We've got a spring listing to win. A DIY chain wants a cordless cleaning robot for the floors of above-ground pools, under its own label. It reviews the range every year and drops whatever comes back too often, so think 20,000 a year and few returns. The users are families with a flat-floored pool of up to 80 m² and water up to 2 m deep. They want to drop it in, leave it for 80 minutes and lift out a clean pool's worth of sand and leaves. Nobody steers it, and there is no cable or hose to the side.

It has to hold back grains of 0.2 mm and up, with room for at least 3 litres of dirt, or 5 kg when wet. Emptying must need no tools. Keep it under 8 kg dry and within 550 x 330 x 220 mm, which is what the shelf carton leaves us. The handle must take 150 N, because people haul it out full of water. It's IP68, lives in chlorinated water and gets left in the sun. A 12 mm test finger mustn't reach anything that spins fast, and it must stop by itself out of the water. It charges on dry land from the chain's own plug-in charger: 12.6 V, 1.5 A, 5.5 x 2.1 mm barrel plug. Our repair desk must be able to change wheels and battery with ordinary tools.

We're a normal consumer-goods maker: our own moulding hall and assembly line, a toolroom, and the usual firms around us for sheet metal, castings, turned and milled parts, extrusions, blow moulding, thermoforming, springs, wire, rubber, textiles, electronics and fasteners. Use whatever fits.

# The design

## What the pool asks for

Three load cases matter.

- **Under water.** The robot must sink wheels first, but lightly enough for a small thrust to move it. At 2 m the pressure is 1000 × 9.81 × 2 = 20 kPa.
- **Lifted out.** Allowing 7.1 kg for the robot and 5 kg for wet dirt, the handle carries 12.1 × 9.81 = 119 N. Trapped water takes it toward the 150 N in the brief.
- **Energy.** Eighty minutes at 40 W is 53 Wh.

## Moving and cleaning with one flow

| Choice | Taken | Alternative, and why it loses |
|---|---|---|
| Drive | Two pumps, one at each end; the jet pushes the robot | Driven wheels turn at about 43 rpm, so a 3,500 rpm motor needs about 80:1 gearing. Two of them plus a pump make three sealed shafts instead of two |
| Reversing | Run the other pump | One pump needs a channel to both ends and a powered gate |
| Steering | Nose wheels skewed by 1.5°, the skew reversing on each run | With a fixed skew, the robot backs along the arc it came on |
| Dirt | A tray under a flat mesh, ahead of the pumps | A bag behind the pump sends sand and leaves through a 1 mm tip gap |

Water enters through two staggered floor inlets, rises through the mesh into the shell and leaves through the running pump. The inlets together sweep 188 mm. Rubber flaps on them keep dirt in when the flow stops. A hinged flap closes the idle jet; without it, the running pump would draw clean water in there.

## Thrust and power

I plan on 1.33 l/s. The nozzle is 42.8 × 18 mm, and three vanes leave 6.5 cm² of it. That gives 2 m/s and 1.33 × 2.05 = 2.7 N. Drag at 17 m/min (0.28 m/s) is about ½ × 1000 × 0.055 m² × 0.28² = 2.2 N, so this speed is plausible. Flow and speed still have to be measured.

Each 555 motor drives its propeller directly: 0.06 N m at 3,500 rpm is 22 W at the shaft from 40 W drawn. The motor's own bearings carry the 3.175 mm shaft, and two greased lip seals close its way out. Only one motor runs at a time, which halves the average heat in each.

The charger's 12.6 V fixes three lithium cells in series. One string of 3.5 Ah cells gives 38 Wh, or 57 minutes, so I use two in parallel: 10.8 V × 7.0 Ah = 76 Wh. With 2.6 Ah cells of the same size the pack would hold 56 Wh, and only 51 Wh after losing a tenth, which is less than the 53 Wh needed.

## Turning without a steering motor

Each nose wheel runs on the skewed outside of a loose bush. At a reversal the wheel drags the bush half a turn, until its finger meets a stop on the tray. The robot then bends the same way on both runs, at 330 / tan 1.5° = 12.6 m. A 5 m run turns it by 5 / 12.6 rad = 23°, so successive runs fan out.

## Sinking, but only just

The robot displaces 5.3 l, much of it air in the sealed housing and its domed lid. Two steel bars of 160 × 20 × 20 mm, 0.5 kg each, lie low in that housing. With them the pieces add up to an estimated 6.1 kg, which leaves 7 to 8 N under water; without their 9.8 N it floats. Outside the housing they would displace another 0.13 l and need protection from chlorine. The lid's air lies high and the bars low, which keeps the wheels down.

Tray, wheels, housing and lid have 4.4 mm walls, more than strength asks. They add sinking weight and are the first place to save mass.

## Keeping water out

One housing holds battery, motors and boards, so no wire passes between shell and tray. The lid's 3 mm cord lies in a 2.3 mm groove, a 23% squeeze, under twelve screws. Outside pressure pushes the lid onto its seal. The shaft seals are the parts that wear.

## Opening, lifting and fingers

Two side latches hold the shell on the tray. Tray, wheels and dirt weigh about 7.3 kg, or 72 N. If one latch takes it all, each of its two hooks carries 36 N at a 6 mm lever: about 11 MPa in a 13 × 3 mm root, which acetal carries easily.

A pull along the handle puts 75 N on each of its two M4 screws. Wide washers spread that over about 84 mm² of shell, or 0.9 MPa. A slanting pull also pries at the feet and adds to this.

Sixteen bars round each pump's intake leave gaps of about 9 mm, and so do the vanes in the nozzle. Neither lets the full 12 mm of a test finger through, though its tapered tip can enter a little.

## What each piece is made of

At 20,000 a year the shaped plastic pieces justify moulds. Thermoforming could make the shell's skin, but not the posts and ribs inside it. Most outside walls get at least 1° of draft, ribs 0.6°.

| Pieces | Material | Process and what it asks |
|---|---|---|
| Shell, liners, handle, bezel, jet surrounds, flaps, latch brackets | ASA, for the sun | Moulded; slides form the shell's jets and latch notches |
| Tray, wheels, bumpers, ducts, flap keepers | PVC: it sinks and stands chlorine | Moulded in corrosion-resistant steel |
| Housing, lid, motor mounts, board carrier | PBT-GF30 V0, flame retardant round the battery | Moulded |
| Latches, wheel bushes | Acetal, for spring and sliding | Moulded |
| Filter frame | PP-GF30 | Moulded over the mesh |
| Propellers; hub caps; control panel | PA6-GF30; PP; PC | Moulded |
| Filter and drain mesh; inlet flaps; battery pad | Polyester cloth; EPDM; foam | Die cut |
| Button, port cap; lid seal | Silicone; EPDM | Pressed |
| Axles | 316 stainless | Cold headed, groove rolled |
| Sinkers | S235, zinc plated | Sawn and drilled |
| Main and lamp boards | FR4 | Etched, fitted and reflowed |

Bought: motors, battery pack, shaft seals, O-rings, brushes, charge socket, connectors, pins and screws.

## Wires

The running motor draws 40 / 10.8 = 3.7 A through a 7.5 A fuse. On the main board, only the two motor plugs fit each other's sockets, and their pins match. Slack under the dome lets the lid be lifted and unplugged. The power button cuts both motors through a master transistor. Two contacts in the housing floor sense water, and an accelerometer feels the wall.

## Building and repairing it

1. Fit liners, handle, bezel and latches to the shell.
2. Fill the housing: contacts, sinkers, battery, carrier, main board, pumps. Plug in and close the lid.
3. Screw this unit into the shell from below, then snap in the jet surrounds.
4. Fit drain mesh, flaps, brushes, bumpers and wheels to the tray.
5. Lay in the filter, lower the shell and shut the latches.

A wheel comes off with its axle once one E-clip is pulled, which is reached with the shell off. Pushed on through the wheel, the axle then drives the cap off. The battery is slower: the jet surrounds hold the ducts, so they come out before the unit does.

## Check against the brief

| Target | Verdict |
|---|---|
| 550 × 330 × 220 mm | Met: 478 × 296 × 195 over bumpers, hub caps and handle |
| Under 8 kg | Met: the pieces add up to an estimated 6.1 kg, and 7.1 kg is allowed for |
| 80 minutes | Energy met at the rated 40 W: 75.6 / 40 = 1.89 h, or 113 minutes on a new pack. With a fifth lost, and at 3.6 V a cell, 10.8 × 7.0 × 0.8 = 60 Wh still lasts 90 minutes. The 3.5 Ah cells cost more than 2.6 Ah ones and take 1.2 hours longer to charge. Heat is still open: the running motor leaves 40 − 22 = 18 W in the sealed housing. Motor and battery temperatures must be worked out and measured over a full run, as the motor's thermal cut-out could end it early |
| 80 m² unsteered | To be tested. 0.188 × 17 × 80 = 256 m² swept is three passes, if the runs spread evenly |
| 2 m, IP68 | To be tested on every unit's seals |
| Grains of 0.2 mm | Filter mesh met, at 0.18 mm; the drain's mesh and the frame's fit on its ledge to be tested |
| 3 l of dirt | Met: 806 cm² × 4.6 cm under the mesh is 3.7 l; inlets, brush channels, sloping ends and filter frame take about 0.3 l, which leaves 3.4 l |
| 5 kg of wet dirt | To be tested: tray and latches together, hung by the handle |
| 150 N on the handle | To be tested, with its weld |
| No tools to empty | Met: both latches open by hand, and the filter lies loose on its ledge |
| 12 mm finger | Met at the jets, behind vanes 28 mm deep. At the intakes, to be tested with the finger's tapered tip |
| Stops out of water | To be tested |
| Chlorine, sun, few returns | Not shown yet. Chlorine and sunlight both attack plain acetal, and the latches carry the tray: they need a stabilised grade, aged under load. Shaft seals and motor brushes need a life run |
| Charger | Met: 5.5 × 2.1 mm socket, and three cells at 4.2 V make 12.6 V |
| Wheels and battery replaceable | Wheels met; battery to be tested, as the surrounds' snaps must survive removal |

The weak spots are the 7 to 8 N of sinking weight, which small changes in mass or air can upset, and a tray full of sand, which will slow the robot. Before release, the sinkers must be sized from moulded parts weighed under water, and the speed measured with 5 kg aboard. If that no longer covers the floor in 80 minutes, the pumps need more thrust.

design.py (build123d, millimetres) builds the pieces and their assembly, and ends with product, the parts list, where each made piece names the folder of its shop programs. Its other words: bodies: what moves as one, the first standing still; joins: how the copies of a body hold; joints: a tree, each at 0 in the pose drawn; after: joints that move first; holds_by: the pair that keeps a setting, or hand, or load; stops: copies that meet at the end of a range; followers: pushed along until they touch; rolls: how it runs on the floor; cables: drawn only; order: each copy with the way it comes from, and how far; show: about six seconds of the product at work; comes_out: pulls right out; along: threaded on before the wire is fixed; limbs: a latch, tab or flap that bends as part of its piece; carries: the load of its use; yearly: how many are made in a year; spec: the ratings, loads, sizes and flows of such a product; drives: what moves each axis. Part 1 of 3:

FILE: design.py
"""Cordless pool floor cleaner: a jet-driven shell with a sealed power unit, latched on a four-wheeled debris tray."""
import math
from functools import cache

from build123d import *


# ---- Main sizes. x runs from the tail (handle) to the nose, z from the floor.
WHEEL_D, WHEEL_W, WHEEL_Y = 125, 29, 114.5  # WHEEL_Y: the wheel's back
AXLE_X, AXLE_Z = 165, WHEEL_D / 2
SPLIT = 62  # the shell stands on the tray's rim
FLOOR, TRAY_WALL = 9, 4.4  # the tray's underside, and how thick its floor and sides are
MID, END = -3, 218  # the end panels lie END to each side of MID
WALL = 3.4
DRAFT = math.tan(math.radians(1))
SLIM_DRAFT = math.tan(math.radians(0.6))  # on ribs and in bores
SHUT_OFF = math.tan(math.radians(4))  # where the halves of a mould shut on each other
COVE, RIB_COVE, ROOM_CORNER = 2.2, 1, 3  # inside corners: between thick walls, at ribs and thin walls, and upright in the debris room
WELL_X, WELL_Y, WELL_WALL, ARCH_R = 93, 111, 2.2, 71
LUG_R, LUG_T = 28, 3  # the tray's walls behind the wheels rise into the axle lugs
GUIDE_X, GUIDE_Y, GUIDE_PLAY, END_PLAY = 22, 99, 0.4, 0.6  # ribs of the shell slide down behind the lugs, and tabs of the tray inside its ends
GATE_X, GATE_POCKET = 25, (11, 0.8)  # the shell's gate stands over a pocket in the inner part of the tray's rim: its length and depth
SIDES = (1, -1)
BASE = (Align.CENTER, Align.CENTER, Align.MIN)
HANG = (Align.CENTER, Align.CENTER, Align.MAX)

# ---- Deck: side profiles (x, z) from tail to nose, at each y. The end panels lie sunk between two ridges.
PANEL = [(-221.3, 54), (-220.3, 70), (-216, 88), (-209.5, 102), (-200, 116), (-178, 134), (-145, 145), (-80, 149), (0, 151), (80, 153),
         (125, 152), (150, 147), (172, 136), (194, 116), (203.5, 102), (210, 88), (214.3, 70), (215.3, 54)]
DECK = {0: PANEL, 34: PANEL,
        58: [(-221.3, 54), (-220.3, 70), (-216, 88), (-209.5, 103), (-200, 117), (-178, 135), (-145, 146), (-80, 150), (0, 151), (80, 153),
             (125, 153), (151, 148), (173, 137), (194, 117), (203.5, 103), (210, 88), (214.3, 70), (215.3, 54)],
        76: [(-221.3, 54), (-220.3, 70), (-217, 89), (-211, 105), (-201, 121), (-179, 138), (-145, 149), (-80, 151), (0, 152), (80, 154),
             (127, 157), (154, 155), (179, 146), (202, 126), (213, 108), (220, 90), (224.3, 70), (225.3, 54)],
        91: [(-221.3, 54), (-220.3, 70), (-217, 89), (-211, 105), (-201, 121), (-179, 136), (-145, 145), (-80, 146), (0, 147), (80, 149),
             (127, 151), (153, 150), (178, 143), (201, 125), (212.5, 107), (219.5, 89.5), (223.7, 70), (224.6, 54)],
        112: [(-221.3, 54), (-220.3, 70), (-217, 89), (-211, 105), (-201, 120), (-179, 133), (-145, 139), (-80, 139), (0, 140), (80, 143),
              (126, 145), (152, 144), (177, 138), (200, 123), (212, 106), (219, 89), (222.6, 70), (223.4, 54)],
        150: [(-221.3, 54), (-220.3, 70), (-217, 88), (-211.5, 102), (-202, 115), (-179, 124), (-145, 127), (-80, 127), (0, 127), (80, 129),
              (124, 130), (149, 129), (173, 124), (195, 112), (207, 99), (214, 85), (218, 69), (219, 54)]}
DECK_STEPS = (0, 12, 24, 34, 43, 51, 58, 64, 68, 72, 76, 81, 87, 94, 103, 113, 125, 137, 150)

# ---- Flanks: half plans (x, y) at each z: tail fender, its corner, waist, cove, nose fender.
FLANK = {50: [(-240, 145), (-96, 144.5), (-45, 104.3), (30, 104.3), (53.5, 132.4), (130, 132.4), (240, 126)],
         93: [(-240, 138), (-105, 142), (-54, 102.8), (31, 102.8), (56, 130), (135, 130), (240, 122)],
         110: [(-240, 130), (-117, 140), (-63, 100.8), (32, 100.8), (64, 128), (140, 128), (240, 119)],
         124: [(-240, 121), (-131, 135), (-76, 97.7), (33, 97.7), (78, 126), (145, 125.5), (240, 116)],
         135: [(-240, 112), (-142, 129), (-84, 94), (34, 94), (98, 123), (150, 122), (240, 111)],
         143: [(-240, 104), (-148, 122), (-88, 90.5), (35, 90.5), (120, 117), (158, 116), (240, 103)],
         151: [(-240, 95), (-152, 113), (-91, 86), (36, 86), (136, 108), (165, 107), (240, 93)],
         163: [(-240, 80), (-156, 98), (-94, 78), (38, 78), (150, 93), (175, 91), (240, 76)]}
FLANK_ROUNDS = (0, 0, 6, 11, 0, 12, 0)
FLANK_STEPS = (50, 62, 74, 86, 97, 107, 116, 124, 131, 138, 145, 153, 163)
ARCH = [(94, 62), (96, 79), (102, 95), (112, 109), (126, 121), (146, 127.5), (168, 129.5), (195, 127.5), (222, 113), (238, 62)]  # over each wheel, (x, z)

# ---- Roof hump: half sections (y, z) at each x: foot, crest and the slightly dished middle.
HUMP = {-160: [(84, 112), (72, 131), (0, 128)], -135: [(89, 128), (75, 149), (0, 146)], -112: [(91, 134), (70, 164), (0, 160)],
        -91: [(91, 135), (66, 174), (0, 170)], -63: [(90, 135), (63, 184), (0, 177.5)], -34: [(89, 135), (63, 189), (0, 181)],
        -6: [(88, 135), (62, 190), (0, 182)], 23: [(86, 135), (60, 188), (0, 180.5)], 52: [(81, 135), (56, 184), (0, 177.5)],
        81: [(72, 135), (49, 178), (0, 173.5)], 108: [(59, 135), (38, 170), (0, 168)], 119: [(52, 135), (32, 165), (0, 164)],
        126: [(47, 133), (28, 156), (0, 155)], 132: [(43, 128), (24, 145), (0, 144)]}
HUMP_ROUNDS, HUMP_BLEND = (0, 6, 0.55), 6
DUCKTAIL, DUCKTAIL_TOP = [(-140, 70), (-158, 65), (-175, 54)], 147  # the lip behind the handle: half plan at its top
DUCKTAIL_COVE_X = -156  # its foot is rounded from here to the tail
HUMP_STEPS = (-160, -148, -135, -120, -103, -85, -65, -45, -25, -5, 15, 35, 55, 72, 87, 99, 108, 114, 119, 123, 126, 129, 132)

# ---- Air slots along the nose, each in a shallow scoop
SCOOP = [(24, 91.5), (149, 90), (154, 91.7), (182, 121), (150, 135), (24, 135)]
SCOOP_Z, SCOOP_FALL, SCOOP_TILT = 147.5, 1, 9  # its floor at the first corner, and its slopes in degrees toward nose and side
VENT_W = 4.5
VENT_RUNS = [[(44, 87.8), (77, 87.4)], [(81, 87.4), (121, 86.9)], [(125, 86.9), (149.6, 86.5), (156, 88.7), (168, 101)]]
LINER_BACK = [(44.4, 84.5), (150, 83.3), (157.5, 85.8), (169.5, 98.3)]
LINER_LAP, LINER_T = [(163.5, 105.5), (152, 97), (82, 97), (62, 92), (44.4, 92)], 1.8

# ---- Tray: half plans (x, y) at each z, below the rim
TRAY_FLANK = {2: [(-240, 140), (-125, 143), (-56, 94), (28, 88), (80, 129.5), (130, 129.5), (240, 123)],
              20: [(-240, 142), (-112, 143.4), (-51, 99), (29, 96), (66, 130.5), (130, 130.5), (240, 124)],
              40: [(-240, 143), (-102, 143.8), (-47, 102.4), (30, 101.6), (57, 131.3), (130, 131.3), (240, 124.5)],
              70: [(-240, 144), (-96, 144.5), (-45.5, 104.3), (30, 104.3), (53.3, 132.2), (130, 132.2), (240, 125.5)]}
TRAY_STEPS = (2, 11, 20, 30, 40, 50, 60, 70)
TRAY_ENDS = [(215, 0), (215, 60), (226, 76), (220, 160), (-221, 160), (-221, 0)]  # at the rim
TRAY_END_ROUNDS = (7, 7, 0, 0)
TRAY_TUCK = {2: [(40, 0)], 9: [(29, 0)], 25: [(11, 0)], 44: [(1.2, 0)], 70: [(-0.2, 0)]}  # how far the end walls lie behind the rim
FLUTES, FLUTE_TOP, FLUTE_DEPTH = [(-66, -44), (-40, -20), (-16, 16), (20, 40), (44, 66)], 42, 2.5
BASIN = [(205, 108), (63, 108), (20, 90.6), (-42, 90.6), (-79, 108), (-211, 108)]  # the filter's room
SEAT = [(201, 105), (63.5, 105), (20.5, 87.6), (-42.5, 87.6), (-79.5, 105), (-207, 105)]  # the inner edge of the unbroken ledge that it lies on
LEDGE, SEAT_WALL, UNDER_LEDGE = 3, 3, 53.5  # behind the wheels the wall steps in under the ledge
BLADE_T = 1.2  # the tip of the steel between that wall and a fender's lip
LUG_BLOCK_W, LUG_BLOCK_Y, LUG_BLOCK_TOP, LUG_RIB_TOP = 30, 98.5, 70, 82  # a second wall behind each lug takes the axle's end
LUG_PAD_Y, LUG_BOSS_D, CLIP_FLOOR = 106, 16, 55.5
POCKET_RIB_XS, POCKET_RIB_TOP, END_RIB_Y = (74, -82), 54, 88  # ribs across the fender and end pockets
INLETS, INLET_L, INLET_W, INLET_TOP = [(MID + 90, 46), (MID - 90, -46)], 96, 22, 27
PEG_D, PEG_PITCH, PEG_X, INLET_FLAP_T = 3.5, 36, -19, 1.5
KEEPER = (8, 84, 2.2)
BRUSH_XS, BRUSH_L, BRUSH_W, BRUSH_BACK, BRUSH_SCREW_Y = (MID + 50, MID - 50), 150, 14, 3, 55
BRUSH_Z, BRUSH_CLEAR, TUFTS, TUFT_D, TUFT_PITCH = 16, 1.8, 15, 1.6, 10  # the backs lie up in channels, and the tips clear the floor
DRAIN_X, DRAIN_SLOT, DRAIN_SLOTS, DRAIN_PITCH, DRAIN_MESH = 162, (24, 5), 5, 9, (34, 51)

# ---- Filter
FILTER_Z, MESH_Z, MESH_T, FILTER_TOP = 57.3, 59.3, 0.3, 61.9
FILTER_GAP, FILTER_RIM, FILTER_RIB, FILTER_GRIP = 0.5, 13, 6, 7
FILTER_RIB_XS = (-79, 64)
SKIRT_H, SKIRT_T, SKIRT_GAP = 12, 3, 1  # a skirt inside the ledge, and ribs under the cross bars, keep the frame flat against the suction
HOLD_DOWN_X, HOLD_DOWN_Y, END_HOLD_Y = 108, 103, 42  # the latch brackets and ribs of the shell keep the filter on its ledge against the suction

# ---- Wheel, hub cap and axle
TREAD_RIBS, TREAD_DEPTH, CHEVRON, SPOKES, WHEEL_WALL = 18, 0.9, 4.5, 5, 4.4  # CHEVRON: degrees from its point to its ends
RIM_R, SCOOP_START, SCOOP_SLOPE = 58.5, 19, 22
BANK_AT, BANK_TURN, BANK_SLOPE = 44, -14, 27  # where each scoop rises again to the rim
BANK_RIB = (4, 7, 5)  # a rib along each bank: from and to, and its height over the valley
HUB_R, HUB_TOP, CAP_R, CUP_FLOOR = 17, 32.5, 13, 22.5
CAP_LIP_R, CAP_LIP_Z, CAP_T = 12.5, 28.6, 2
AXLE_D, AXLE_HEAD_D, AXLE_HEAD_H, AXLE_WASHER = 8, 13, 3, (8.4, 24, 2)
CLIP_GROOVE, CLIP_D, CLIP_T = 7, 14, 0.9  # DIN 6799
HUB_BORE, BUSH_FLANGE, BUSH_FLANGE_D, BUSH_LAND, RUNNING_PLAY, BORE_PLAY, END_FLOAT = 16, 1.5, 21, 6, 0.24, 0.15, 0.2
SKEW, FINGER_L, FINGER_W, STOP_R, STOP_D = 1.5, 15.5, 6, 13.5, 4  # the steering bushes in the nose wheels, and their stops on the lugs
WHEELS = {"tail right": (-1, -1, 19), "nose right": (1, -1, 251), "tail left": (-1, 1, 19), "nose left": (1, 1, 71)}  # end, side, turn as it stands

# ---- Handle: half outline (across, along) in its leaning plane
HANDLE_AT, HANDLE_LEAN, HANDLE_T, HANDLE_WALL = (-137, 0, 150), 32, 8, 2.4
HANDLE = [(0, 51), (61, 50), (79, 27), (84, -4), (65, -4), (59, 21), (47, 29), (36, 35.5), (24, 29), (12, 35.5), (0, 29)]
HANDLE_ROUNDS = (0.5, 0.45, 0.45, 0, 0, 0.45, 0.25, 0.6, 0.25, 0.6, 0.25)
FOOT_Y, FOOT_END, FOOT_WALL, FOOT_PAD = 74.5, -4, 3.4, 3.5
FOOT_WASHER = (4.3, 12, 1)  # ISO 7093, one inside the foot and one under its pad
HANDLE_PIN = (47, 40, 2.5)  # across, along, length

# ---- Latch and its bracket
LATCH_X, LATCH_W, LATCH_T, LATCH_PROUD = -11, 52, 3, 1
LATCH_TIP, LATCH_TIP_W, LATCH_CORNER = 16, 30, 33
LATCH_PIVOT, LATCH_R, NOTCH_TOP = (96.4, 105), 6, 111.5  # pivot (y, z)
BAR_ZS, BAR_H = (118, 127.5), 5
RECESS_Y, RECESS_LEAN, RECESS_WALL = 93.9, 10, 2.6  # the tray's wall behind the latch
CATCH_Y, CATCH_Z, CATCH_LIP, HOOK_W, HOOK_RAMP = 99, 57, 2.9, 13, 52
CATCH_BEVEL = 2.8  # the lead-in for the tip of a hanging latch
HEEL_Z, HEEL_TIP, HEEL_ROOT, HEEL_PLAY = 64, 3, 12, 0.2  # two ribs on the latch's back rest on its bracket, so that it hangs outside the catch
TONGUE_W, TONGUE_T, TONGUE_ROOT, BARB, BARB_SLOPE = 20, 0.9, 102, 1.3, 50
BRACKET_W, BRACKET_Y, BRACKET_T, BRACKET_TOP, BRACKET_SCREW = 60, 90.1, 2.3, 135, (18, 84)
REBATE_WALL = 1.8  # the shell is thinner over the bracket's cheeks
GUSSET_XS = (-23.2, -12.8, 12.8, 23.2)
LATCH_PIN_D = 2.5

# ---- Jet surround and flap, from MID outward
JET_Z, JET_SEAT, JET_SLOPE, JET_FLANGE = 102, 204.4, 30, 3.4
JET_RIM = (62, 53, 32.5, 5)  # width above, width below, height, corner
JET_THROAT = (56, 49.5, 25.4, 3)
JET_MOUTH = (50, 43.5, 20.4, 1)
JET_BACK, JET_PAD, JET_LAND = 188, 2.6, 199.9  # JET_LAND: where the surround's barbs catch
JET_TONGUE_L, JET_TONGUE_W, JET_SLOT = 8, 4, 1  # each barb stands on a springy tongue, which a slot cuts free in the surround's side
NOZZLE, SPIGOT_WALL, SPIGOT_PLAY = (42.8, 18, 4), 1.7, 0.4  # the duct ends in a spigot, which slides in a socket of the surround
SPIGOT_FROM, SPIGOT_TO, SOCKET_FLOOR = 185, 192.5, 194
FLAP_PIVOT, FLAP_R, FLAP_LIP, FLAP_EYE = (198.5, 109.5), 2.4, (214.7, 95.5), 19
FLAP_PIN_D, FLAP_PIN_L = 2, 55

# ---- Bumper
BUMPER_L, BUMPER_W, BUMPER_H, BUMPER_Z, BUMPER_SCREW_Y, BUMPER_BOSS = 21, 44, 18, 52, 10, 10

# ---- Roof bezel and control panel
ROOF_R, ROOF_X, ROOF_Z = 333, -7, 183.4  # the bezel's curved seat
BEZEL = (-68, 46, 21)  # tail end, nose end, half width
BEZEL_T, BEZEL_LAP, BEZEL_FOOT, BEZEL_CATCH = 3, 4, 176, 179.5
WINDOW = (-32, 35, 14.5)
PORT_X, PORT_CAP_END, PORT_CAP_TOP, PORT_CAP_T, CAP_TAB_TOP = -47, -35, 181, 2, 187.5
COLLAR_BORE, COLLAR_D = 17, 21  # the cap plugs into a collar round the charge socket
STRAP_X, STRAP_W, STRAP_T, STRAP_PEG_X, STRAP_PEG_D = -60, 8, 1.4, -63.2, 2.4  # its strap lies on a peg under the bezel
SOCKET_D, SOCKET_FLAT, SOCKET_FLANGE_D, SOCKET_THREAD_L = 8, 3.4, 12, 11
BUTTON_X, BUTTON_D, BUTTON_TOP, PANEL_RISE = -17, 16, 184.5, 1.2
PANEL_FLANGE, PANEL_FLANGE_T, PANEL_CORD, PANEL_GROOVE_W, PANEL_GROOVE_DEPTH = 2, 2.4, 1.5, 2, 1.15
PANEL_SCREWS, PANEL_PILOT = [(x, y) for x in (-27.6, -3, 30.4) for y in (-9.6, 9.6)], 8.2  # from inside the lid, and inside the O-ring

# ---- Power unit, about MID
BOX_L, BOX_W, BOX_R, BOX_FLOOR, BOX_TOP, BOX_WALL = 224, 132, 14, 68, 134, 4.4
FLANGE, FLANGE_T, LID_T = 12.5, 4.4, 4.4
SEAL_CORD, SEAL_OUT, GROOVE_W, GROOVE_DEPTH = 3, 0.8, 4, 2.3
LID_SCREWS = [(x, y) for x in (-84, -28, 28, 84) for y in (-73.5, 73.5)] + [(x, y) for x in (-119.5, 119.5) for y in (-47, 47)]
UNIT_SCREWS = [(x, y) for x in (-56, 56) for y in (-73.5, 73.5)]
KEY_XS, KEY_PLAY = (-56, 36), 0.25  # ribs of the shell stand beside the flanges and take side knocks
BRACE_FOOT = BOX_TOP + LID_T + 0.6  # they and the gussets end just over the lid
DOME_TOP = 173  # the air under the lid's dome is the robot's float: high over the sinkers, it keeps the wheels down
DOME = {BOX_TOP: (0, 200, 124, 22), 159: (-1, 178, 116, 36), DOME_TOP: (-3, 124, 100, 26)}  # at each z: middle, length, width, corner
PORT_FACE, PORT_BORE, PORT_SEAL_D = 122, 44.3, 47.2  # the round ports of the motor mounts
DUCT_SCREWS, EAR_HOLE = [(a, b) for a in (-33, 33) for b in (-18, 18)], 3.9
MOUNT_T, MOTOR_SEAT, MOUNT_PLATE, MOUNT_WEB, MOUNT_END, SHAFT_HOLE = 4, 8, 12, 13, 23.5, 4
SLEEVE_D, SLEEVE_BORE, SLEEVE_L = 44, 36, 40  # the mount's sleeve steadies the motor's can
SHAFT_D, SHAFT_FLAT, SHAFT_L = 3.175, 1.1, 32
MOTOR_D, MOTOR_L, MOTOR_BOSS, MOTOR_SCREW_X, MOTOR_THREAD_L = 35.8, 57, 13, 12.5, 4
SEAL_D, SEAL_W, SEAL_AT = 10, 4, 15  # two seals in a row, with grease between them
PROP_D, PROP_HUB_D, PROP_AT, PROP_L, PROP_PITCH, PROP_BLADES = 50, 22, 25, 14, 27, 4
PROP_BOSS_D, PROP_WALL, BLADE_COVE = 9, 2.2, 0.7  # the hub is a drum on a web, round the shaft's boss
SHROUD_D, SHROUD_FROM, SHROUD_TO, DUCT_WALL, GUARD_BARS = 52, 24, 40, 2.6, 16
VANE_PITCH, VANE_L, VANE_NOSE, VANE_TAIL = 11, 28, 1.4, 2
WEIGHT = (160, 20, 20)  # it displaces 5.3 l, and would float without its two sinkers; with them it weighs 7 N under water
WEIGHT_Y, WEIGHT_Z, WEIGHT_SCREW_X = 49, 81, 45
BATTERY, BATTERY_Z, FOAM_T, WELL_T, WELL_H = (112, 70, 20), 79, 3, 3.2, 8
CARRIER_T, BOARD_Z, BOARD, BOARD_T = 3, 110, (100, 70), 1.6
BOARD_SCREWS = [(x, y) for x in (-45, 45) for y in (-30, 30)]
LAMP_BOARD, LAMP_X, LAMP_Z, LAMP_SCREWS = (72, 48), 6, 163, [(x, y) for x in (-31, 31) for y in (-19, 19)]
WASHER_SET = 0.8  # sealing washers of 1 are drawn down to this
CONTACTS = [(92, -27), (92, 27)]
VH_PITCH, VH_HOLE, VH_PINS = 3.96, 1.7, {"VH 3": (-1, 0, 1), "VH 2": (-0.5, 0.5)}
CONNECTORS = {"VH 3": (11.8, 8.5, 9.4), "VH 2": (7.9, 8.5, 9.4), "XH 2": (7.4, 5.8, 7), "PH 2": (5.9, 4.5, 6), "XH 7": (19.9, 5.8, 7)}
# On the main board: kind, x, y, turn. Only the two motors share a kind of plug, and they have the same pin-out
SOCKETS = {"battery": ("VH 3", -26, -27, 0), "nose motor": ("VH 2", 41, -8, 0), "tail motor": ("VH 2", -41, -8, 180), "charger": ("XH 2", -41, 16, 0),
           "contacts": ("PH 2", 41, 16, 0), "panel": ("XH 7", 0, 28, 0)}
LAMP_SOCKET = (8, 10)  # under the lamp board
SCREW_HEADS = {2.2: (4.2, 1.8), 2.9: (5.5, 2.4), 3.5: (6.6, 2.9), 3: (5.6, 2.4), 4: (8, 3.1)}  # shank: head across, high


# ---- Sculpted bodies
def between(table, at):
    """The points of a table at any station, on curves through its rows that never overshoot them."""
    keys = list(table)
    rows = [[v for point in table[k] for v in point] for k in keys]
    rates = [[(b - a) / (k1 - k0) for a, b in zip(r0, r1)] for k0, k1, r0, r1 in zip(keys, keys[1:], rows, rows[1:])]
    slopes = [rates[0], *([2 * p * q / (p + q) if p * q > 0 else 0 for p, q in zip(a, b)] for a, b in zip(rates, rates[1:])), rates[-1]]
    i = min(sum(k <= at for k in keys), len(keys) - 1) - 1
    h = keys[i + 1] - keys[i]
    t = (at - keys[i]) / h
    values = [(1 + 2 * t) * (1 - t) ** 2 * a + t * (1 - t) ** 2 * h * p + t * t * (3 - 2 * t) * b + t * t * (t - 1) * h * q
              for a, b, p, q in zip(rows[i], rows[i + 1], slopes[i], slopes[i + 1])]
    return [Vector(u, v) for u, v in zip(values[::2], values[1::2])]


def inset(points, by, drift=None):
    """An open run of points, moved to its left by a wall; drift is how fast each point moves from section to section."""
    moved = []
    for i, point in enumerate(points):
        ways = [(b - a).normalized() for a, b in zip(points[max(i - 1, 0):i + 1], points[max(i, 1):i + 2])]
        lefts = [Vector(-way.Y, way.X) for way in (ways[0], ways[-1])]
        first, second = (by * math.hypot(1, drift[i].dot(left) if drift else 0) for left in lefts)
        middle, turn = (lefts[0] + lefts[1]).normalized(), lefts[0] - lefts[1]
        step = middle * ((first + second) / 2 / middle.dot(lefts[0]))
        if turn.length > 0.5:  # a crease: each side keeps its own wall
            step += turn * ((first - second) / turn.length ** 2)
        moved.append(point + step)
    return moved


def sections(run_at, steps, wall):
    """The run of points at each step, less a wall."""
    runs = [run_at(s) for s in steps]
    drifts = [[(b - a) / (hi - lo) for a, b in zip(run_at(lo), run_at(hi))]
              for lo, hi in ((max(s - 1, steps[0]), min(s + 1, steps[-1])) for s in steps)]
    return [inset(run, wall, drift) for run, drift in zip(runs, drifts)] if wall else runs


def rounded(points, rounds):
    """A closed outline through corners, each blended over its length in rounds (under 1: that share of its sides)."""
    edges, ends = [], []
    for before, corner, after, size in zip([points[-1], *points], points, [*points[1:], points[0]], rounds):
        start, end = (corner + ((other - corner) if size < 1 else (other - corner).normalized()) * size for other in (before, after))
        ends.append((start, end))
        edges.append(Edge.make_bezier(start, corner, end) if size else None)
    lines = [Edge.make_line(a[1], b[0]) for a, b in zip(ends, [*ends[1:], ends[0]])]
    return Wire([edge for pair in zip(edges, lines) for edge in pair if edge])


def flip_y(points):
    return [Vector(p.X, -p.Y) for p in reversed(points)]


def deck(wall):
    steps = [*(-y for y in reversed(DECK_STEPS[1:])), *DECK_STEPS]
    wires = []
    for y, run in zip(steps, sections(lambda y: between(DECK, abs(y))[::-1], steps, wall)):
        points = [Vector(p.X, y, p.Y) for p in run]
        spacing = [sum(math.dist(a, b) for a, b in zip(PANEL[::-1][:i], PANEL[::-1][1:])) for i in range(len(PANEL))]
        wires.append(Wire([Edge.make_spline(points, parameters=spacing), Edge.make_line(points[-1], points[0])]))
    return Solid.make_loft(wires)


def flanks(table, steps, wall):
    runs = sections(lambda z: between(table, z)[::-1], steps, wall)
    return Solid.make_loft([Pos(0, 0, z) * rounded(run + flip_y(run), FLANK_ROUNDS[::-1] + FLANK_ROUNDS) for z, run in zip(steps, runs)])


def hump(wall):
    def run_at(x):
        half = between(HUMP, x)
        return half + [Vector(-p.X, p.Y) for p in half[-2::-1]]
    runs = sections(run_at, HUMP_STEPS, wall)
    return Solid.make_loft([Plane.YZ.offset(x) * rounded(run, HUMP_ROUNDS + HUMP_ROUNDS[-2::-1]) for x, run in zip(HUMP_STEPS, runs)])


def shell_body(wall):
    """The deck between its flanks, and the hump blended into it."""
    low, high = deck(wall) & flanks(FLANK, FLANK_STEPS, wall), hump(wall)
    whole = low + high
    return whole.solid().fillet(HUMP_BLEND + wall, new_edges(low, high, combined=whole))


# ---- Features that many pieces share
def drafted(sketch, z0, z1, degrees=1.0):
    """A sketch standing on z0 and narrowing toward z1."""
    return Solid.extrude_taper((Pos(0, 0, z0) * sketch).face(), Vector(0, 0, z1 - z0), degrees)


def oblong(length, width, corner, x=0.0, y=0.0):
    with BuildSketch() as outline:
        with Locations((x, y)):
            RectangleRounded(length, width, corner)
    return outline.sketch


def block(x0, x1, y0, y1, z0, z1, draft=0.0):
    """A box whose sides lean in by draft from z0 to z1."""
    lean = draft * abs(z1 - z0)
    (x0, x1), (y0, y1) = sorted((x0, x1)), sorted((y0, y1))
    return Solid.make_loft([Wire.make_polygon([(x0 + d, y0 + d, z), (x1 - d, y0 + d, z), (x1 - d, y1 - d, z), (x0 + d, y1 - d, z)])
                            for z, d in ((z0, 0), (z1, lean))], ruled=True)


def post(x, y, z0, z1, d, draft=SLIM_DRAFT):
    """A round post or core pin of diameter d at z0, narrowing toward z1."""
    plane = Plane((x, y, z0), z_dir=(0, 0, z1 - z0))
    return Solid.make_cone(d / 2, d / 2 - draft * abs(z1 - z0), abs(z1 - z0), plane) if draft else Solid.make_cylinder(d / 2, abs(z1 - z0), plane)


def along_x(points, x0, x1):
    """A section (y, z), drawn out from x0 to x1."""
    wire = points if isinstance(points, Wire) else Wire.make_polygon(points)
    return Solid.extrude(Face(Plane.YZ.offset(x0) * wire), (x1 - x0, 0, 0))


def along_y(points, y0, y1):
    """A section (x, z), drawn out from y0 to y1."""
    wire = points if isinstance(points, Wire) else Wire.make_polygon(points)
    return Solid.extrude(Face(Plane.XZ.offset(-y0) * wire), (0, y1 - y0, 0))


def tapered(x0, x1, y0, y1):
    """All between x0 and x1, narrowing from y0 to y1."""
    (x0, x1), lean = sorted((x0, x1)), SLIM_DRAFT * abs(y1 - y0)
    return Solid.extrude(Face(Wire.make_polygon([(x0, y0, 0), (x1, y0, 0), (x1 - lean, y1, 0), (x0 + lean, y1, 0)])), (0, 0, 150))


def turned(points):
    """A section (r, z), revolved about z."""
    return Solid.revolve(Face(Plane.XZ * Wire.make_polygon(points)), 360, Axis.Z)


def coved(body, features, radius):
    """A body and the features that stand on it, rounded at their roots."""
    whole = body.fuse(*features).solid()
    return whole.fillet(radius, new_edges(body, *features, combined=whole))


def on_floor(shape, z, radius):
    """A wall or boss with the round at its root, on a patch of the floor whose top lies at z."""
    box, reach = shape.bounding_box(), radius + 1
    patch = block(box.min.X - reach, box.max.X + reach, box.min.Y - reach, box.max.Y + reach, z - 1, z)
    return coved(patch, [shape.split(Plane.XY.offset(z - 0.5))], radius)


def upright_edges(shape):
    return shape.edges().filter_by(lambda edge: abs(edge.tangent_at().Z) > 0.9)


def both_sides(*shapes):
    return [*shapes, *(shape.mirror(Plane.XZ) for shape in shapes)]


def both_ends(*shapes):
    """Shapes drawn from MID toward the nose, placed at the nose and at the tail."""
    return [end * shape for end in ENDS for shape in shapes]


def corners(*shapes):
    return both_sides(*shapes, *(shape.mirror(Plane.YZ) for shape in shapes))


def pilot(screw):
    return 0.8 * screw


ENDS = [Pos(MID, 0, 0), Pos(MID, 0, 0) * Rot(0, 0, 180)]
WAISTS = [Pos(LATCH_X, 0, 0), Pos(LATCH_X, 0, 0) * Rot(0, 0, 180)]
OUTWARD = Rot(0, 90, 0) * Rot(0, 0, 90)  # z points along x, and y up
AXLE_PLACES = [Pos(end * AXLE_X, side * WHEEL_Y, AXLE_Z) * Rot(-90 * side, 0, 0) for end, side, _ in WHEELS.values()]  # z points outward from the wheel's back
STEERING_PLACES = {side: Pos(AXLE_X, side * WHEEL_Y, AXLE_Z) * Rot(-90 * side, 0, 0) * Rot(0, 0, 90 - 90 * side) for side in (-1, 1)}  # x points along the finger
SKEWED = Pos(0, 0, WHEEL_W / 2) * Rot(0, SKEW, 0) * Pos(0, 0, -WHEEL_W / 2)  # about the middle of the tread
AXLE_TIP, BUSH_END, CLIP_AT = LUG_BLOCK_Y - WHEEL_Y, CUP_FLOOR + 0.6, LUG_PAD_Y - 0.25 - CLIP_T - WHEEL_Y
AXLE_UNDER_HEAD = BUSH_END + END_FLOAT + AXLE_WASHER[2]
HANDLE_PLACE = Pos(HANDLE_AT) * Rot(0, -HANDLE_LEAN, 0) * OUTWARD


def waist_y(z):
    return between(FLANK, z)[2].Y


def waist_strip(z0, z1, inner, outer):
    """A section (y, z) that follows the waist from z0 to z1, between two distances from its skin."""
    heights = [z0 + (z1 - z0) * i / 6 for i in range(7)]
    a, b = ([Vector(waist_y(z) + out, z) for z in heights] for out in (inner, outer))
    return Wire([Edge.make_spline(a), Edge.make_line(a[-1], b[-1]), Edge.make_spline(b[::-1]), Edge.make_line(b[0], a[0])])


def trapezoid(size, grow=0.0):
    """An outline of the jet, with its wide side up."""
    above, below, high, corner = size
    points = [(-below / 2, -high / 2), (below / 2, -high / 2), (above / 2, high / 2), (-above / 2, high / 2)]
    face = Face(Wire.make_polygon([(x + math.copysign(grow, x), y + math.copysign(grow, y)) for x, y in points]))
    return face.fillet_2d(corner + grow, face.vertices())


def jet_prism(size, start, end, grow=0.0, degrees=0.6):
    """That outline from start to end along the jet, narrowing toward end."""
    return Pos(0, 0, JET_Z) * OUTWARD * drafted(trapezoid(size, grow), start, end, degrees)


def jet_slab(inner, outer, half_width=45.0, half_height=34.0):
    """The room between two planes that lean like the jet's seat, at these distances from it."""
    return Pos(JET_SEAT, 0, JET_Z) * Rot(0, -JET_SLOPE, 0) * block(inner, outer, -half_width, half_width, -half_height, half_height)


def roof_arc(rise):
    """All that lies under the bezel's seat, raised by rise."""
    return Solid.make_cylinder(ROOF_R + rise, 100, Plane((ROOF_X, -50, ROOF_Z - ROOF_R), x_dir=(0, 0, -1), z_dir=(0, 1, 0)))


def bezel_outline(shrink):
    tail, nose, half = BEZEL[0] + shrink, BEZEL[1] - shrink, BEZEL[2] - shrink
    with BuildSketch() as outline:
        with Locations(((tail + half + nose) / 2, 0)):
            Rectangle(nose - tail - half, 2 * half)
        fillet(outline.vertices().group_by(Axis.X)[-1], max(10 - shrink, 2))
        with Locations((tail + half, 0)):
            Circle(half)
    return outline.sketch


# ---- Shell
def scoop_slab(z0, z1):
    """The room between two planes that lie like the scoop's floor, at these heights above it."""
    return Pos(*SCOOP[0], SCOOP_Z) * Rot(-SCOOP_TILT, SCOOP_FALL, 0) * block(-40, 200, -60, 70, z0, z1)


def scoop(wall):
    ring = [Vector(p) for p in SCOOP]
    outline = Face(Wire.make_polygon(inset([ring[-1], *ring, ring[0]], -wall)[1:-1]))
    return Solid.extrude(Pos(0, 0, 125) * outline, (0, 0, 45)) & scoop_slab(-wall, 40)


def ducktail(wall):
    half = [Vector(p) for p in DUCKTAIL]
    ring = half + flip_y(half)
    wires = []
    for z in (122, DUCKTAIL_TOP - wall):
        run = inset([ring[-1], *ring, ring[0]], wall - 0.3 * (DUCKTAIL_TOP - z))[1:-1]
        wires.append(Pos(0, 0, z) * rounded(run, (0, 7, 7, 7, 7, 0)))
    return Solid.make_loft(wires, ruled=True)


def foot_pocket():
    """A handle foot's seat: it leans with the handle behind, and stands upright in front."""
    reach, lean = HANDLE_T + 0.3, math.radians(HANDLE_LEAN)
    section = [(-reach, 0), (reach, 0), (reach + 20 * math.tan(lean + 0.02), 20), (-reach, 20)]
    return Pos(HANDLE_AT) * Rot(0, -HANDLE_LEAN, 0) * Pos(0, 0, FOOT_END) * along_y(section, HANDLE[4][0] - 0.8, HANDLE[3][0] + 0.3)


def well_walls(z1, thick):
    """The walls behind each wheel, thickening from the rim to z1."""
    lean = SLIM_DRAFT * abs(z1 - SPLIT)
    def plan(z, d):
        x0, x1, y0, y1 = WELL_X - thick - d, WELL_X + d, WELL_Y - thick - d, WELL_Y + d
        return Wire.make_polygon([(x0, y0, z), (245, y0, z), (245, y1, z), (x1, y1, z), (x1, 155, z), (x0, 155, z)])
    past = math.copysign(5, SPLIT - z1)
    return corners(Solid.make_loft([plan(SPLIT + past, -5 * SLIM_DRAFT), plan(z1, lean)], ruled=True))


def beyond_well(z1):
    """All that lies outside the wall behind the wheels."""
    past = math.copysign(20, SPLIT - z1)
    return along_x([(WELL_Y - 20 * SLIM_DRAFT, SPLIT + past), (160, SPLIT + past), (160, z1), (WELL_Y + SLIM_DRAFT * abs(z1 - SPLIT), z1)], -250, 250)


def round_arch(x, radius):
    return Solid.make_cylinder(radius, 70, Plane((x, 95, AXLE_Z), x_dir=(math.copysign(1, x), 0, 0), z_dir=(0, 1, 0)))


@cache
def shell_skin():
    """The shell's outside, as the upper half of its mould leaves it."""
    body, lip = shell_body(0), ducktail(0)
    fore, aft = (body + lip).solid().split(Plane.YZ.offset(DUCKTAIL_COVE_X), Keep.BOTH)
    foot = [edge for edge in new_edges(body, lip, combined=aft) if edge.center().X < DUCKTAIL_COVE_X - 1]
    with BuildPart() as skin:
        add(fore)
        add(aft.fillet(WALL / 2, foot))
        add(both_sides(along_x(waist_strip(55, 133.5, -1.5, 0.6), LATCH_X - LATCH_W / 2 - 3, LATCH_X + LATCH_W / 2 + 3)))  # raised frame round the latch
        split(bisect_by=Plane.XY.offset(SPLIT))
        add(both_sides(scoop(0), foot_pocket()), mode=Mode.SUBTRACT)
        add(drafted(bezel_outline(-0.25), 175, 195, 0) - roof_arc(0), mode=Mode.SUBTRACT)
        add(drafted(bezel_outline(BEZEL_LAP - RIB_COVE), 170, 195, 0) - roof_arc(-0.6), mode=Mode.SUBTRACT)  # room for the round at the bezel's skirt
    return skin.part


def guide_ribs():
    """Those behind the lugs keep the shell from sliding sideways; all of them stand on the filter's rim."""
    sides = [block(x - 1.8, x + 1.8, y - 1.1, WELL_Y, 160, SPLIT - 1, SLIM_DRAFT) for x, y in ((HOLD_DOWN_X, HOLD_DOWN_Y), (AXLE_X - GUIDE_X, GUIDE_Y), (AXLE_X + GUIDE_X, GUIDE_Y))]
    return corners(*sides) + both_ends(*both_sides(block(END - 16, END + 2, END_HOLD_Y - 1.3, END_HOLD_Y + 1.3, 115, SPLIT - 1, SLIM_DRAFT)))


def lug_notch():
    """Room for a lug of the tray, with more play lengthwise, and a lead-in on the ribs behind it."""
    face = WELL_Y - LUG_T - GUIDE_PLAY
    section = [(face - 2.7, 50), (face - 2.7, SPLIT - 1), (face, SPLIT + 3), (face + 0.35, 98), (WELL_Y + 2, 98), (WELL_Y + 2, 50)]
    return Pos(0, 0, -0.4) * round_arch(AXLE_X, LUG_R + 0.7) & along_x(section, 130, 200)


def unit_gussets():
    """They brace the posts that carry the power unit."""
    gusset = along_y([(-5, BRACE_FOOT), (5, BRACE_FOOT), (24, 172), (-24, 172)], -2, 2) & block(-25, 25, -1.4, 1.4, 172, BRACE_FOOT, SLIM_DRAFT)
    return [Pos(MID + x, y) * gusset for x, y in UNIT_SCREWS]


def unit_keys():
    """They stand beside the power unit's flanges."""
    foot, face, post_y = BRACE_FOOT, BOX_W / 2 + FLANGE + KEY_PLAY, UNIT_SCREWS[1][1]
    key = [(post_y + 2.5, 160), (post_y + 2.8, foot), (face - 0.1, foot), (face, BOX_TOP - 2), (face + 1.5, BOX_TOP - 5), (WELL_Y, BOX_TOP - 5), (WELL_Y, 160)]
    keys = [along_x(key, x - 2, x + 2) & block(x - 1.4, x + 1.4, 60, 120, 160, BOX_TOP - 6, SLIM_DRAFT) for x in KEY_XS]
    return [Pos(MID, 0) * key for key in both_sides(*keys)]


def shell_rooms():
    """The shell's room and the four over its wheels, rounded where well walls, ribs and keys meet the skin and each other."""
    lip = ducktail(WALL)
    lip = lip.fillet(WALL / 2, lip.edges().group_by(Axis.Z)[-1])
    inside = (shell_body(WALL) + lip).cut(*both_sides(scoop(WALL))).solid().split(Plane.XY.offset(SPLIT - 0.5))
    walls = well_walls(160, WELL_WALL) + guide_ribs() + unit_keys()
    *wells, room = inside.cut(*walls).solids().sort_by(SortBy.VOLUME)
    def roots(solid):
        return [edge for edge in new_edges(inside, *walls, combined=solid) if SPLIT < edge.center().Z]
    return [room.fillet(RIB_COVE, roots(room)), *(well.fillet(RIB_COVE, [*roots(well), upright_edges(well).sort_by_distance((0, 0, SPLIT))[0]]) for well in wells)]


def vent_slots():
    lines = [[Vector(p) for p in run] for run in VENT_RUNS]
    return [Solid.extrude(Face(Pos(0, 0, 134) * Wire.make_polygon(line + inset(line, VENT_W)[::-1])), (0, 0, 30)) for line in lines]


@cache
def shell_hollow():
    """What the core takes out of the shell: its rooms, arches, notches and holes."""
    lid_top = BOX_TOP + LID_T
    screw_x, screw_y = BRACKET_SCREW
    bracket_screws = [(LATCH_X + a * screw_x, b * screw_y) for a in SIDES for b in SIDES]
    unit_screws = [(MID + x, y) for x, y in UNIT_SCREWS]
    foot_pad = Pos(HANDLE_AT) * Rot(0, -HANDLE_LEAN, 0) * block(-10, 40, FOOT_Y - 12, FOOT_Y + 12, FOOT_END - FOOT_PAD, 25)
    foot_hole = Pos(HANDLE_AT[0] - (FOOT_END - 1.5) * math.sin(math.radians(HANDLE_LEAN)), FOOT_Y) * drafted(oblong(7.2, 4.6, 2.2), 135, 160, 0.6)
    half, (pin_y, pin_z) = BRACKET_W / 2 + 0.7, LATCH_PIVOT
    rebate = along_x(waist_strip(55, NOTCH_TOP, -8, -REBATE_WALL), -60, 40) & block(LATCH_X - half, LATCH_X + half, 80, 120, 55, NOTCH_TOP + 1, SLIM_DRAFT / 1.15)
    pin_ribs = [block(LATCH_X + side * half, LATCH_X + side * (half + 2.6), pin_y - 2.5, 104, 140, pin_z - 4, SLIM_DRAFT) for side in SIDES]  # keep the latch's pin in
    arch = Wire([Edge.make_spline([Vector(p) for p in ARCH]), *Wire.make_polygon([ARCH[-1], (ARCH[-1][0], 50), (ARCH[0][0] - 0.3, 50), ARCH[0]], close=False).edges()])
    with BuildPart() as hollow:
        add(shell_rooms())
        add(both_sides(foot_pad), mode=Mode.SUBTRACT)
        add(both_ends(jet_slab(-JET_PAD, 10, 33), *both_sides(block(JET_LAND, JET_SEAT, 24, 29.5, JET_Z - 2.5, JET_Z + 3))), mode=Mode.SUBTRACT)
        add(unit_gussets(), mode=Mode.SUBTRACT)
        add(both_sides(rebate))
        add(both_sides(*pin_ribs), mode=Mode.SUBTRACT)
        add(both_sides(block(ROOF_X - 10, ROOF_X + 10, 15, 21, BEZEL_CATCH, 190)), mode=Mode.SUBTRACT)  # pads for the bezel's barbs
        add([post(x, y, 172, lid_top, 7.7) for x, y in unit_screws], mode=Mode.SUBTRACT)
        add([post(x, y, 155, BRACKET_TOP, 6.8) for x, y in bracket_screws], mode=Mode.SUBTRACT)
        add([post(x, y, lid_top - 1, lid_top + (11 if x > MID else 20), pilot(3.5)) for x, y in unit_screws])
        add([post(x, y, BRACKET_TOP - 1, BRACKET_TOP + 9, pilot(2.9)) for x, y in bracket_screws])
        add(corners(along_y(arch, 95, 165) & beyond_well(160)))
        add(corners(lug_notch()))
        add(both_sides(foot_hole, *vent_slots()))
        add([drafted(bezel_outline(BEZEL_LAP), 170, 195, 0), block(STRAP_PEG_X - 3.2, PORT_X, -STRAP_W / 2 - 0.6, STRAP_W / 2 + 0.6, 170, 195, SLIM_DRAFT)])
    return hollow.part


def shell_windows():
    """What side cores take out of the shell: the two jets with their seats, and on each side the latch's notch and the slots for the trim bars."""
    jet = jet_prism(JET_THROAT, 250, 185, 1.05) + (jet_prism(JET_RIM, 250, 185, 0.6) & jet_slab(0, 70, 45, 70))
    slots = [block(LATCH_X - LATCH_W / 2, LATCH_X + LATCH_W / 2, 91, 170, z - BAR_H / 2, z + BAR_H / 2) for z in BAR_ZS]
    notch = block(LATCH_X - LATCH_W / 2 - 1, LATCH_X + LATCH_W / 2 + 1, 91, 170, 55, NOTCH_TOP, SLIM_DRAFT)
    return both_ends(jet), both_sides(notch, *slots)


def make_shell():
    jets, slots = shell_windows()
    with BuildPart() as shell:
        add(shell_skin())
        add(shell_hollow(), mode=Mode.SUBTRACT)
        add(jets + slots, mode=Mode.SUBTRACT)
    return shell.part


def make_left_liner():
    # It shuts a slot off from the pump's suction; air still leaves over its wall
    back = [Vector(p) for p in LINER_BACK]
    wall = [Pos(0, 0, z) * Wire.make_polygon(inset(back, lean) + inset(back, LINER_T + 0.2 - lean)[::-1]) for z, lean in ((136, 0), (156, 20 * SLIM_DRAFT))]
    with BuildPart() as liner:
        add(Solid.make_loft(wall, ruled=True) & scoop_slab(-WALL - LINER_T, 20))
        add(Solid.extrude(Face(Pos(0, 0, 130) * Wire.make_polygon([LINER_LAP[-1], *inset(back, 1), *LINER_LAP[:-1]])), (0, 0, 25)) & scoop_slab(-WALL - LINER_T, -WALL))
        fillet(liner.edges(Select.NEW).filter_by(lambda edge: edge.length > 5 and edge.is_interior), RIB_COVE)
        add(deck(WALL + 0.5), mode=Mode.INTERSECT)
        split(bisect_by=Plane.YZ.offset(LINER_BACK[0][0] + 0.1))
    return liner.part


def make_right_liner():
    return mirror(make_left_liner(), Plane.XZ)


# ---- Tray
def tray_ends(wall):
    def run_at(z):
        tuck = between(TRAY_TUCK, z)[0].X
        return [Vector(x - math.copysign(tuck, x), y) for x, y in TRAY_ENDS]
    runs = [run[1:-1] for run in sections(run_at, TRAY_STEPS, wall)]
    return Solid.make_loft([Pos(0, 0, z) * rounded(run + flip_y(run), TRAY_END_ROUNDS + TRAY_END_ROUNDS[::-1]) for z, run in zip(TRAY_STEPS, runs)])


def flutes(wall):
    """The sunk panels between the ribs of an end wall, from MID outward."""
    run = [Vector(END - between(TRAY_TUCK, z)[0].X, z) for z in (2, 9, 17, 25, 34, 44, 52)]
    back = inset(run, FLUTE_DEPTH + wall)
    side = Wire([Edge.make_spline(back), *Wire.make_polygon([back[-1], (230, back[-1].Y), (230, back[0].Y), back[0]], close=False).edges()])
    spans = [(FLUTES[0][0] - wall, FLUTES[-1][1] + wall)] if wall else FLUTES
    return [along_y(side, -80, 80) & block(170, 240, y0 - 0.3, y1 + 0.3, 0, FLUTE_TOP + wall, SLIM_DRAFT) for y0, y1 in spans]


def latch_recess(wall):
    lean = math.tan(math.radians(RECESS_LEAN))
    face = [(RECESS_Y - wall + lean * (z - SPLIT), z) for z in (0, 70)]
    half = LATCH_W / 2 + 1.6 + wall
    recess = (along_x([*face, (115, 70), (115, 0)], -60, 40) & block(LATCH_X - half, LATCH_X + half, 80, 120, 0, 70, SLIM_DRAFT)).solid()
    return recess.fillet(RECESS_WALL / 2 + wall, upright_edges(recess).sort_by(Axis.Y)[:2])


def catch_bevel():
    """The groove that bevels the catch's top edge, as wide as the latch."""
    groove = along_x([(CATCH_Y - CATCH_BEVEL, SPLIT), (CATCH_Y, SPLIT - CATCH_BEVEL), (CATCH_Y + CATCH_BEVEL, SPLIT)], -60, 40)
    return groove & block(LATCH_X - LATCH_W / 2, LATCH_X + LATCH_W / 2, 80, 120, SPLIT, CATCH_Z, SHUT_OFF)

def plan(half, grow):
    """A plan that is alike on both sides, grown all round."""
    ring = [Vector(p) for p in half]
    ring += flip_y(ring)
    return Wire.make_polygon(inset([ring[-1], *ring, ring[0]], -grow)[1:-1])


def basin(grow):
    return Face(plan(BASIN, grow))


def ledge_plan(grow):
    """The inner edge of the filter's ledge, which steps round each lug's block."""
    side, half, bay = SEAT[0][1], LUG_BLOCK_W / 2 + LEDGE + 1.5, LUG_BLOCK_Y - LEDGE
    nose, tail = ([(x + half, side), (x + half, bay), (x - half, bay), (x - half, side)] for x in (AXLE_X, -AXLE_X))
    return plan([SEAT[0], *nose, *SEAT[1:-1], *tail, SEAT[-1]], grow)


def debris_room(grow, draft, top=FILTER_Z, bottom=FLOOR - 2, corner=ROOM_CORNER):
    """The room inside that ledge. It narrows downward by draft."""
    room = Solid.make_loft([Pos(0, 0, z) * ledge_plan(grow - draft * (FILTER_Z - z)) for z in (bottom, top)], ruled=True)
    return room.fillet(corner, upright_edges(room)) if corner else room


def over_fender_lip():
    """Where the core comes down on the lip of a fender, between sides that lean like a shut-off."""
    tip = AXLE_X - math.sqrt(ARCH_R ** 2 - (AXLE_Z - FLOOR) ** 2) + 1
    def outline(z):
        x, y = tip + SHUT_OFF * (z - FLOOR), WELL_Y + BLADE_T + SHUT_OFF * (SPLIT - z)
        return Wire.make_polygon([(WELL_X - 5, y, z), (x, y, z), (x, 170, z), (WELL_X - 5, 170, z)])
    return Solid.make_loft([outline(0), outline(SPLIT + 5)], ruled=True)


def tray_arches():
    return corners(round_arch(AXLE_X, ARCH_R) & over_fender_lip())


def wheel_wells():
    """What the cavity takes out round the wheels. It steps in under the ledge, so that the wall stays even."""
    lean, wall = SLIM_DRAFT * (SPLIT - FLOOR + 1), debris_room(TRAY_WALL, SLIM_DRAFT)
    start = WELL_X - 0.1 - lean
    well = block(start, 250, WELL_Y - lean, 160, FLOOR - 1, SPLIT + 1, SLIM_DRAFT) - over_fender_lip()
    steps = [block(x0, x1, LUG_BLOCK_Y - 5, WELL_Y + 0.9, FLOOR - 1, UNDER_LEDGE, SLIM_DRAFT) - wall for x0, x1 in ((start, MID + END - 17), (MID - END + 17, -start))]
    return corners(well) + both_sides(*steps)


def brush_channels(wall):
    beside = COVE + 0.2 + wall
    channel = drafted(oblong(BRUSH_W + 2 * beside, BRUSH_L + 2 * beside, beside + 0.4), FLOOR - 1, BRUSH_Z + wall)
    return [Pos(x, 0) * channel.fillet(COVE + wall / 2, channel.edges().group_by(Axis.Z)[-1]) for x in BRUSH_XS]


def drain_slots():
    return [drafted(oblong(*DRAIN_SLOT, 2, DRAIN_X, DRAIN_PITCH * (i - DRAIN_SLOTS // 2)), FLOOR - 1, FLOOR + TRAY_WALL + 1) for i in range(DRAIN_SLOTS)]


def tray_rib(x0, y0, x1, y1, top, thick=2.4):
    """A rib that stands on the floor."""
    way = Vector(x1 - x0, y1 - y0)
    root = thick / 2 + SLIM_DRAFT * (top - FLOOR)
    return Pos(x0, y0) * Rot(0, 0, math.degrees(math.atan2(way.Y, way.X))) * block(0, way.length, -root, root, FLOOR + 1, top, SLIM_DRAFT)


def inlet_places():
    return [Pos(x, y, 0) * Rot(0, 0, turn) for (x, y), turn in zip(INLETS, (0, 180))]


def clip_pocket():
    return block(AXLE_X - CLIP_D / 2 - 1, AXLE_X + CLIP_D / 2 + 1, LUG_BLOCK_Y + LUG_T + 0.2, LUG_PAD_Y - 0.2, SPLIT, CLIP_FLOOR)


def pocket_corner(edge):
    """Whether an edge is the root of a rib or cross wall in a fender's or an end's pocket."""
    (x, y, z), upright = edge @ 0.5, abs(edge.tangent_at().Z) > 0.7
    fender = SEAT[0][1] + 2 < abs(y) < 135 and (POCKET_RIB_XS[0] - 2 * upright < x < WELL_X + 2 or -WELL_X - 2 < x < POCKET_RIB_XS[1])
    end = END_RIB_Y - 3 < abs(y) < WELL_Y - 2 and abs(x) > SEAT[0][0] + 2 and upright
    return edge.length > 5 and z < POCKET_RIB_TOP - 4 and (fender or end)


@cache
def tray_skin():
    """The tray's outside, as the lower half of its mould leaves it."""
    with BuildPart() as skin:
        add(tray_ends(0))
        add(flanks(TRAY_FLANK, TRAY_STEPS, 0), mode=Mode.INTERSECT)
        add(block(-250, 250, -160, 160, FLOOR, SPLIT), mode=Mode.INTERSECT)
        add(both_ends(*flutes(0)) + both_sides(latch_recess(0)), mode=Mode.SUBTRACT)
        add(wheel_wells() + brush_channels(0) + drain_slots(), mode=Mode.SUBTRACT)
        half = LATCH_W / 2 + 2
        add(both_sides(along_x([(RECESS_Y - 1.5, SPLIT), (CATCH_Y, SPLIT), (CATCH_Y, CATCH_Z + BARB + 0.1), (CATCH_Y - 2, CATCH_Z), (CATCH_Y - CATCH_LIP, CATCH_Z),
                                (CATCH_Y - CATCH_LIP, SPLIT - 2.4), (RECESS_Y - 1.5, SPLIT - 2.4)], LATCH_X - half, LATCH_X + half)))  # the latch's catch
        add(both_sides(catch_bevel()), mode=Mode.SUBTRACT)
        add([place * drafted(oblong(INLET_W, INLET_L, 4), FLOOR - 1, INLET_TOP + 1) for place in inlet_places()], mode=Mode.SUBTRACT)
        add([post(x, side * BRUSH_SCREW_Y, BRUSH_Z - 1, BRUSH_Z + 8, pilot(2.9)) for x in BRUSH_XS for side in SIDES], mode=Mode.SUBTRACT)
    return skin.part


@cache
def tray_hollow():
    """What the core takes out of the tray: the debris room, the fender pockets and the wheel arches."""
    inside = FLOOR + TRAY_WALL
    room = debris_room(0, SLIM_DRAFT, SPLIT, inside)
    ledge = [debris_room(SEAT_WALL, -SLIM_DRAFT, corner=0), *both_sides(*(block(x0, x1, LUG_BLOCK_Y - 5, WELL_Y - 1, FLOOR, FILTER_Z) for x0, x1 in ((WELL_X, SEAT[0][0]), (SEAT[-1][0], -WELL_X))))]
    ledge = ledge[0].fuse(*ledge[1:]) - room.fillet(COVE, room.edges().group_by(Axis.Z)[0])
    ribs = [tray_rib(x, SEAT[0][1] + 1, x, 150, POCKET_RIB_TOP) for x in POCKET_RIB_XS]
    ribs.append(tray_rib(SEAT[0][0] + 1, END_RIB_Y, 230, END_RIB_Y, POCKET_RIB_TOP))
    chimney = [on_floor(drafted(oblong(INLET_W + 2 * TRAY_WALL, INLET_L + 2 * TRAY_WALL, 4 + TRAY_WALL), FLOOR + 1, INLET_TOP), inside, COVE)]
    for y in (-PEG_PITCH, 0, PEG_PITCH):
        chimney += [block(PEG_X - 3.5, -INLET_W / 2 - 1, y - 2, y + 2, FLOOR + 1, INLET_TOP, SLIM_DRAFT), post(PEG_X, y, INLET_TOP, INLET_TOP + 4, PEG_D)]
    with BuildPart() as hollow:
        add(tray_ends(TRAY_WALL))
        add(flanks(TRAY_FLANK, TRAY_STEPS, TRAY_WALL), mode=Mode.INTERSECT)
        split(bisect_by=Plane.XY.offset(inside))
        add(both_ends(*flutes(TRAY_WALL)) + both_sides(on_floor(latch_recess(RECESS_WALL), inside, COVE)), mode=Mode.SUBTRACT)
        add(well_walls(FLOOR, LUG_T), mode=Mode.SUBTRACT)
        add(ledge, mode=Mode.SUBTRACT)
        add(both_sides(*ribs) + [on_floor(channel, inside, COVE) for channel in brush_channels(TRAY_WALL)], mode=Mode.SUBTRACT)
        add(corners(clip_pocket()))
        add(drafted(oblong(DRAIN_MESH[0] + 0.6, DRAIN_MESH[1] + 0.6, 3.3, DRAIN_X), inside + 1, inside - MESH_T))  # places the drain's mesh
        add([place * shape for place in inlet_places() for shape in chimney], mode=Mode.SUBTRACT)
        add([post(x, side * BRUSH_SCREW_Y, BRUSH_Z + 1, BRUSH_Z + 10, 6.4) for x in BRUSH_XS for side in SIDES], mode=Mode.SUBTRACT)
        add(tray_arches())
        fillet(hollow.edges().filter_by(pocket_corner), RIB_COVE)
        add(block(GATE_X - GATE_POCKET[0] / 2, GATE_X + GATE_POCKET[0] / 2, 95, waist_y(SPLIT) - 0.9, SPLIT + 1, SPLIT - GATE_POCKET[1], DRAFT))
    return hollow.part


def tray_uprights():
    """What rises from the tray into the core: axle lugs, each with a ribbed block behind it, and tabs that place the shell."""
    inner, half = WELL_Y - LUG_T, LUG_BLOCK_W / 2
    plate = along_x([(inner, SPLIT), (WELL_Y, SPLIT), (WELL_Y - 0.32, 92), (inner + 0.32, 92)], 130, 200) & round_arch(AXLE_X, LUG_R)
    lug = [plate, block(AXLE_X - half, AXLE_X + half, LUG_BLOCK_Y, LUG_BLOCK_Y + LUG_T + 0.2, FILTER_Z, LUG_BLOCK_TOP, SLIM_DRAFT),
           block(AXLE_X - CLIP_D / 2 - 1, AXLE_X + CLIP_D / 2 + 1, LUG_PAD_Y - 0.1, inner + 1, FILTER_Z, LUG_BLOCK_TOP, SLIM_DRAFT)]
    web = along_x([(LUG_BLOCK_Y + 1, LUG_BLOCK_TOP), (inner + 1, LUG_RIB_TOP), (inner + 1, FILTER_Z), (LUG_BLOCK_Y + 0.8, FILTER_Z)], 130, 200)
    lug += [web & block(AXLE_X + side * half, AXLE_X + side * (half - 2.6), 90, 115, FILTER_Z, LUG_RIB_TOP + 1, SLIM_DRAFT) for side in SIDES]
    back, face = BASIN[0][0] - MID, END - WALL + 0.1 - END_PLAY
    tab = [(back - 2, FLUTE_TOP - 4), (END - 8, FLUTE_TOP - 4), (END - 7, FLUTE_TOP + 2), (END - 2, FLUTE_TOP + 4), (END - 2, SPLIT), (face, SPLIT), (face - 0.3, SPLIT + 3),
           (face - 1.8, SPLIT + 5), (back + 1.5, SPLIT + 5), (back, SPLIT), (back - 0.05, FILTER_Z), (back - 2, FILTER_Z)]
    tabs = [along_y(tab, y - 2, y + 2) & block(END - 14, END, y - 1.2, y + 1.2, FLUTE_TOP - 5, SPLIT + 6, SLIM_DRAFT) for y in (-25, 25)]
    return corners(*lug) + both_ends(*tabs)


def bumper_bosses():
    pad = block(END - 2, END + 0.2, -BUMPER_W / 2, BUMPER_W / 2, BUMPER_Z - BUMPER_H / 2, BUMPER_Z + BUMPER_H / 2)
    places = [Pos(END + 0.2, side * BUMPER_SCREW_Y, BUMPER_Z) * OUTWARD for side in SIDES]
    bosses = [place * post(0, 0, -1, BUMPER_BOSS, 6.6) for place in places]
    return both_ends(pad, *bosses), both_ends(*(place * post(0, 0, BUMPER_BOSS + 1, 1, pilot(2.9)) for place in places))


def lug_bosses():
    """On each lug's outside, a boss for the bush; on the nose lugs, two stops for its finger: under it on the left, over it on the right."""
    bosses = [place * post(0, 0, WELL_Y - 1 - WHEEL_Y, -BUSH_FLANGE - END_FLOAT, LUG_BOSS_D) for place in AXLE_PLACES]
    beside = (FINGER_W + STOP_D) / 2 + 0.03
    stops = [STEERING_PLACES[side] * post(end * STOP_R, side * beside, WELL_Y - 1 - WHEEL_Y, -0.2, STOP_D) for side in SIDES for end in SIDES]
    return bosses + stops


def axle_holes():
    r, face = AXLE_D / 2 + 0.05, -BUSH_FLANGE - END_FLOAT
    return [place * turned([(0, AXLE_TIP - 0.1), (r, AXLE_TIP - 0.1), (r, face - 0.5), (r + 0.5, face), (0, face)]) for place in AXLE_PLACES]


def make_tray():
    bosses, pilots = bumper_bosses()
    with BuildPart() as tray:
        add(tray_skin())
        add(tray_hollow(), mode=Mode.SUBTRACT)
        add(tray_uprights() + bosses)
        add(lug_bosses())
        add(pilots + axle_holes(), mode=Mode.SUBTRACT)
    return tray.part


def bumper_body(wall):
    """A half-round block along z, with y up."""
    with BuildPart() as body:
        with BuildSketch(Plane.XZ):
            Ellipse(BUMPER_W / 2 - wall, BUMPER_L - wall)
        extrude(amount=BUMPER_H / 2 - wall, both=True)
        fillet(body.edges().filter_by(GeomType.ELLIPSE), 3.2 - wall)
        add(along_x([(s * (BUMPER_H / 2 - wall - 0.1 - DRAFT * z), z) for s, z in ((-1, -wall), (1, -wall), (1, 25), (-1, 25))], -30, 30), mode=Mode.INTERSECT)
    return body.part


def bumper_room():
    return bumper_body(2.6).cut(*(post(side * BUMPER_SCREW_Y, 0, 24, BUMPER_BOSS, 10.2) for side in SIDES))
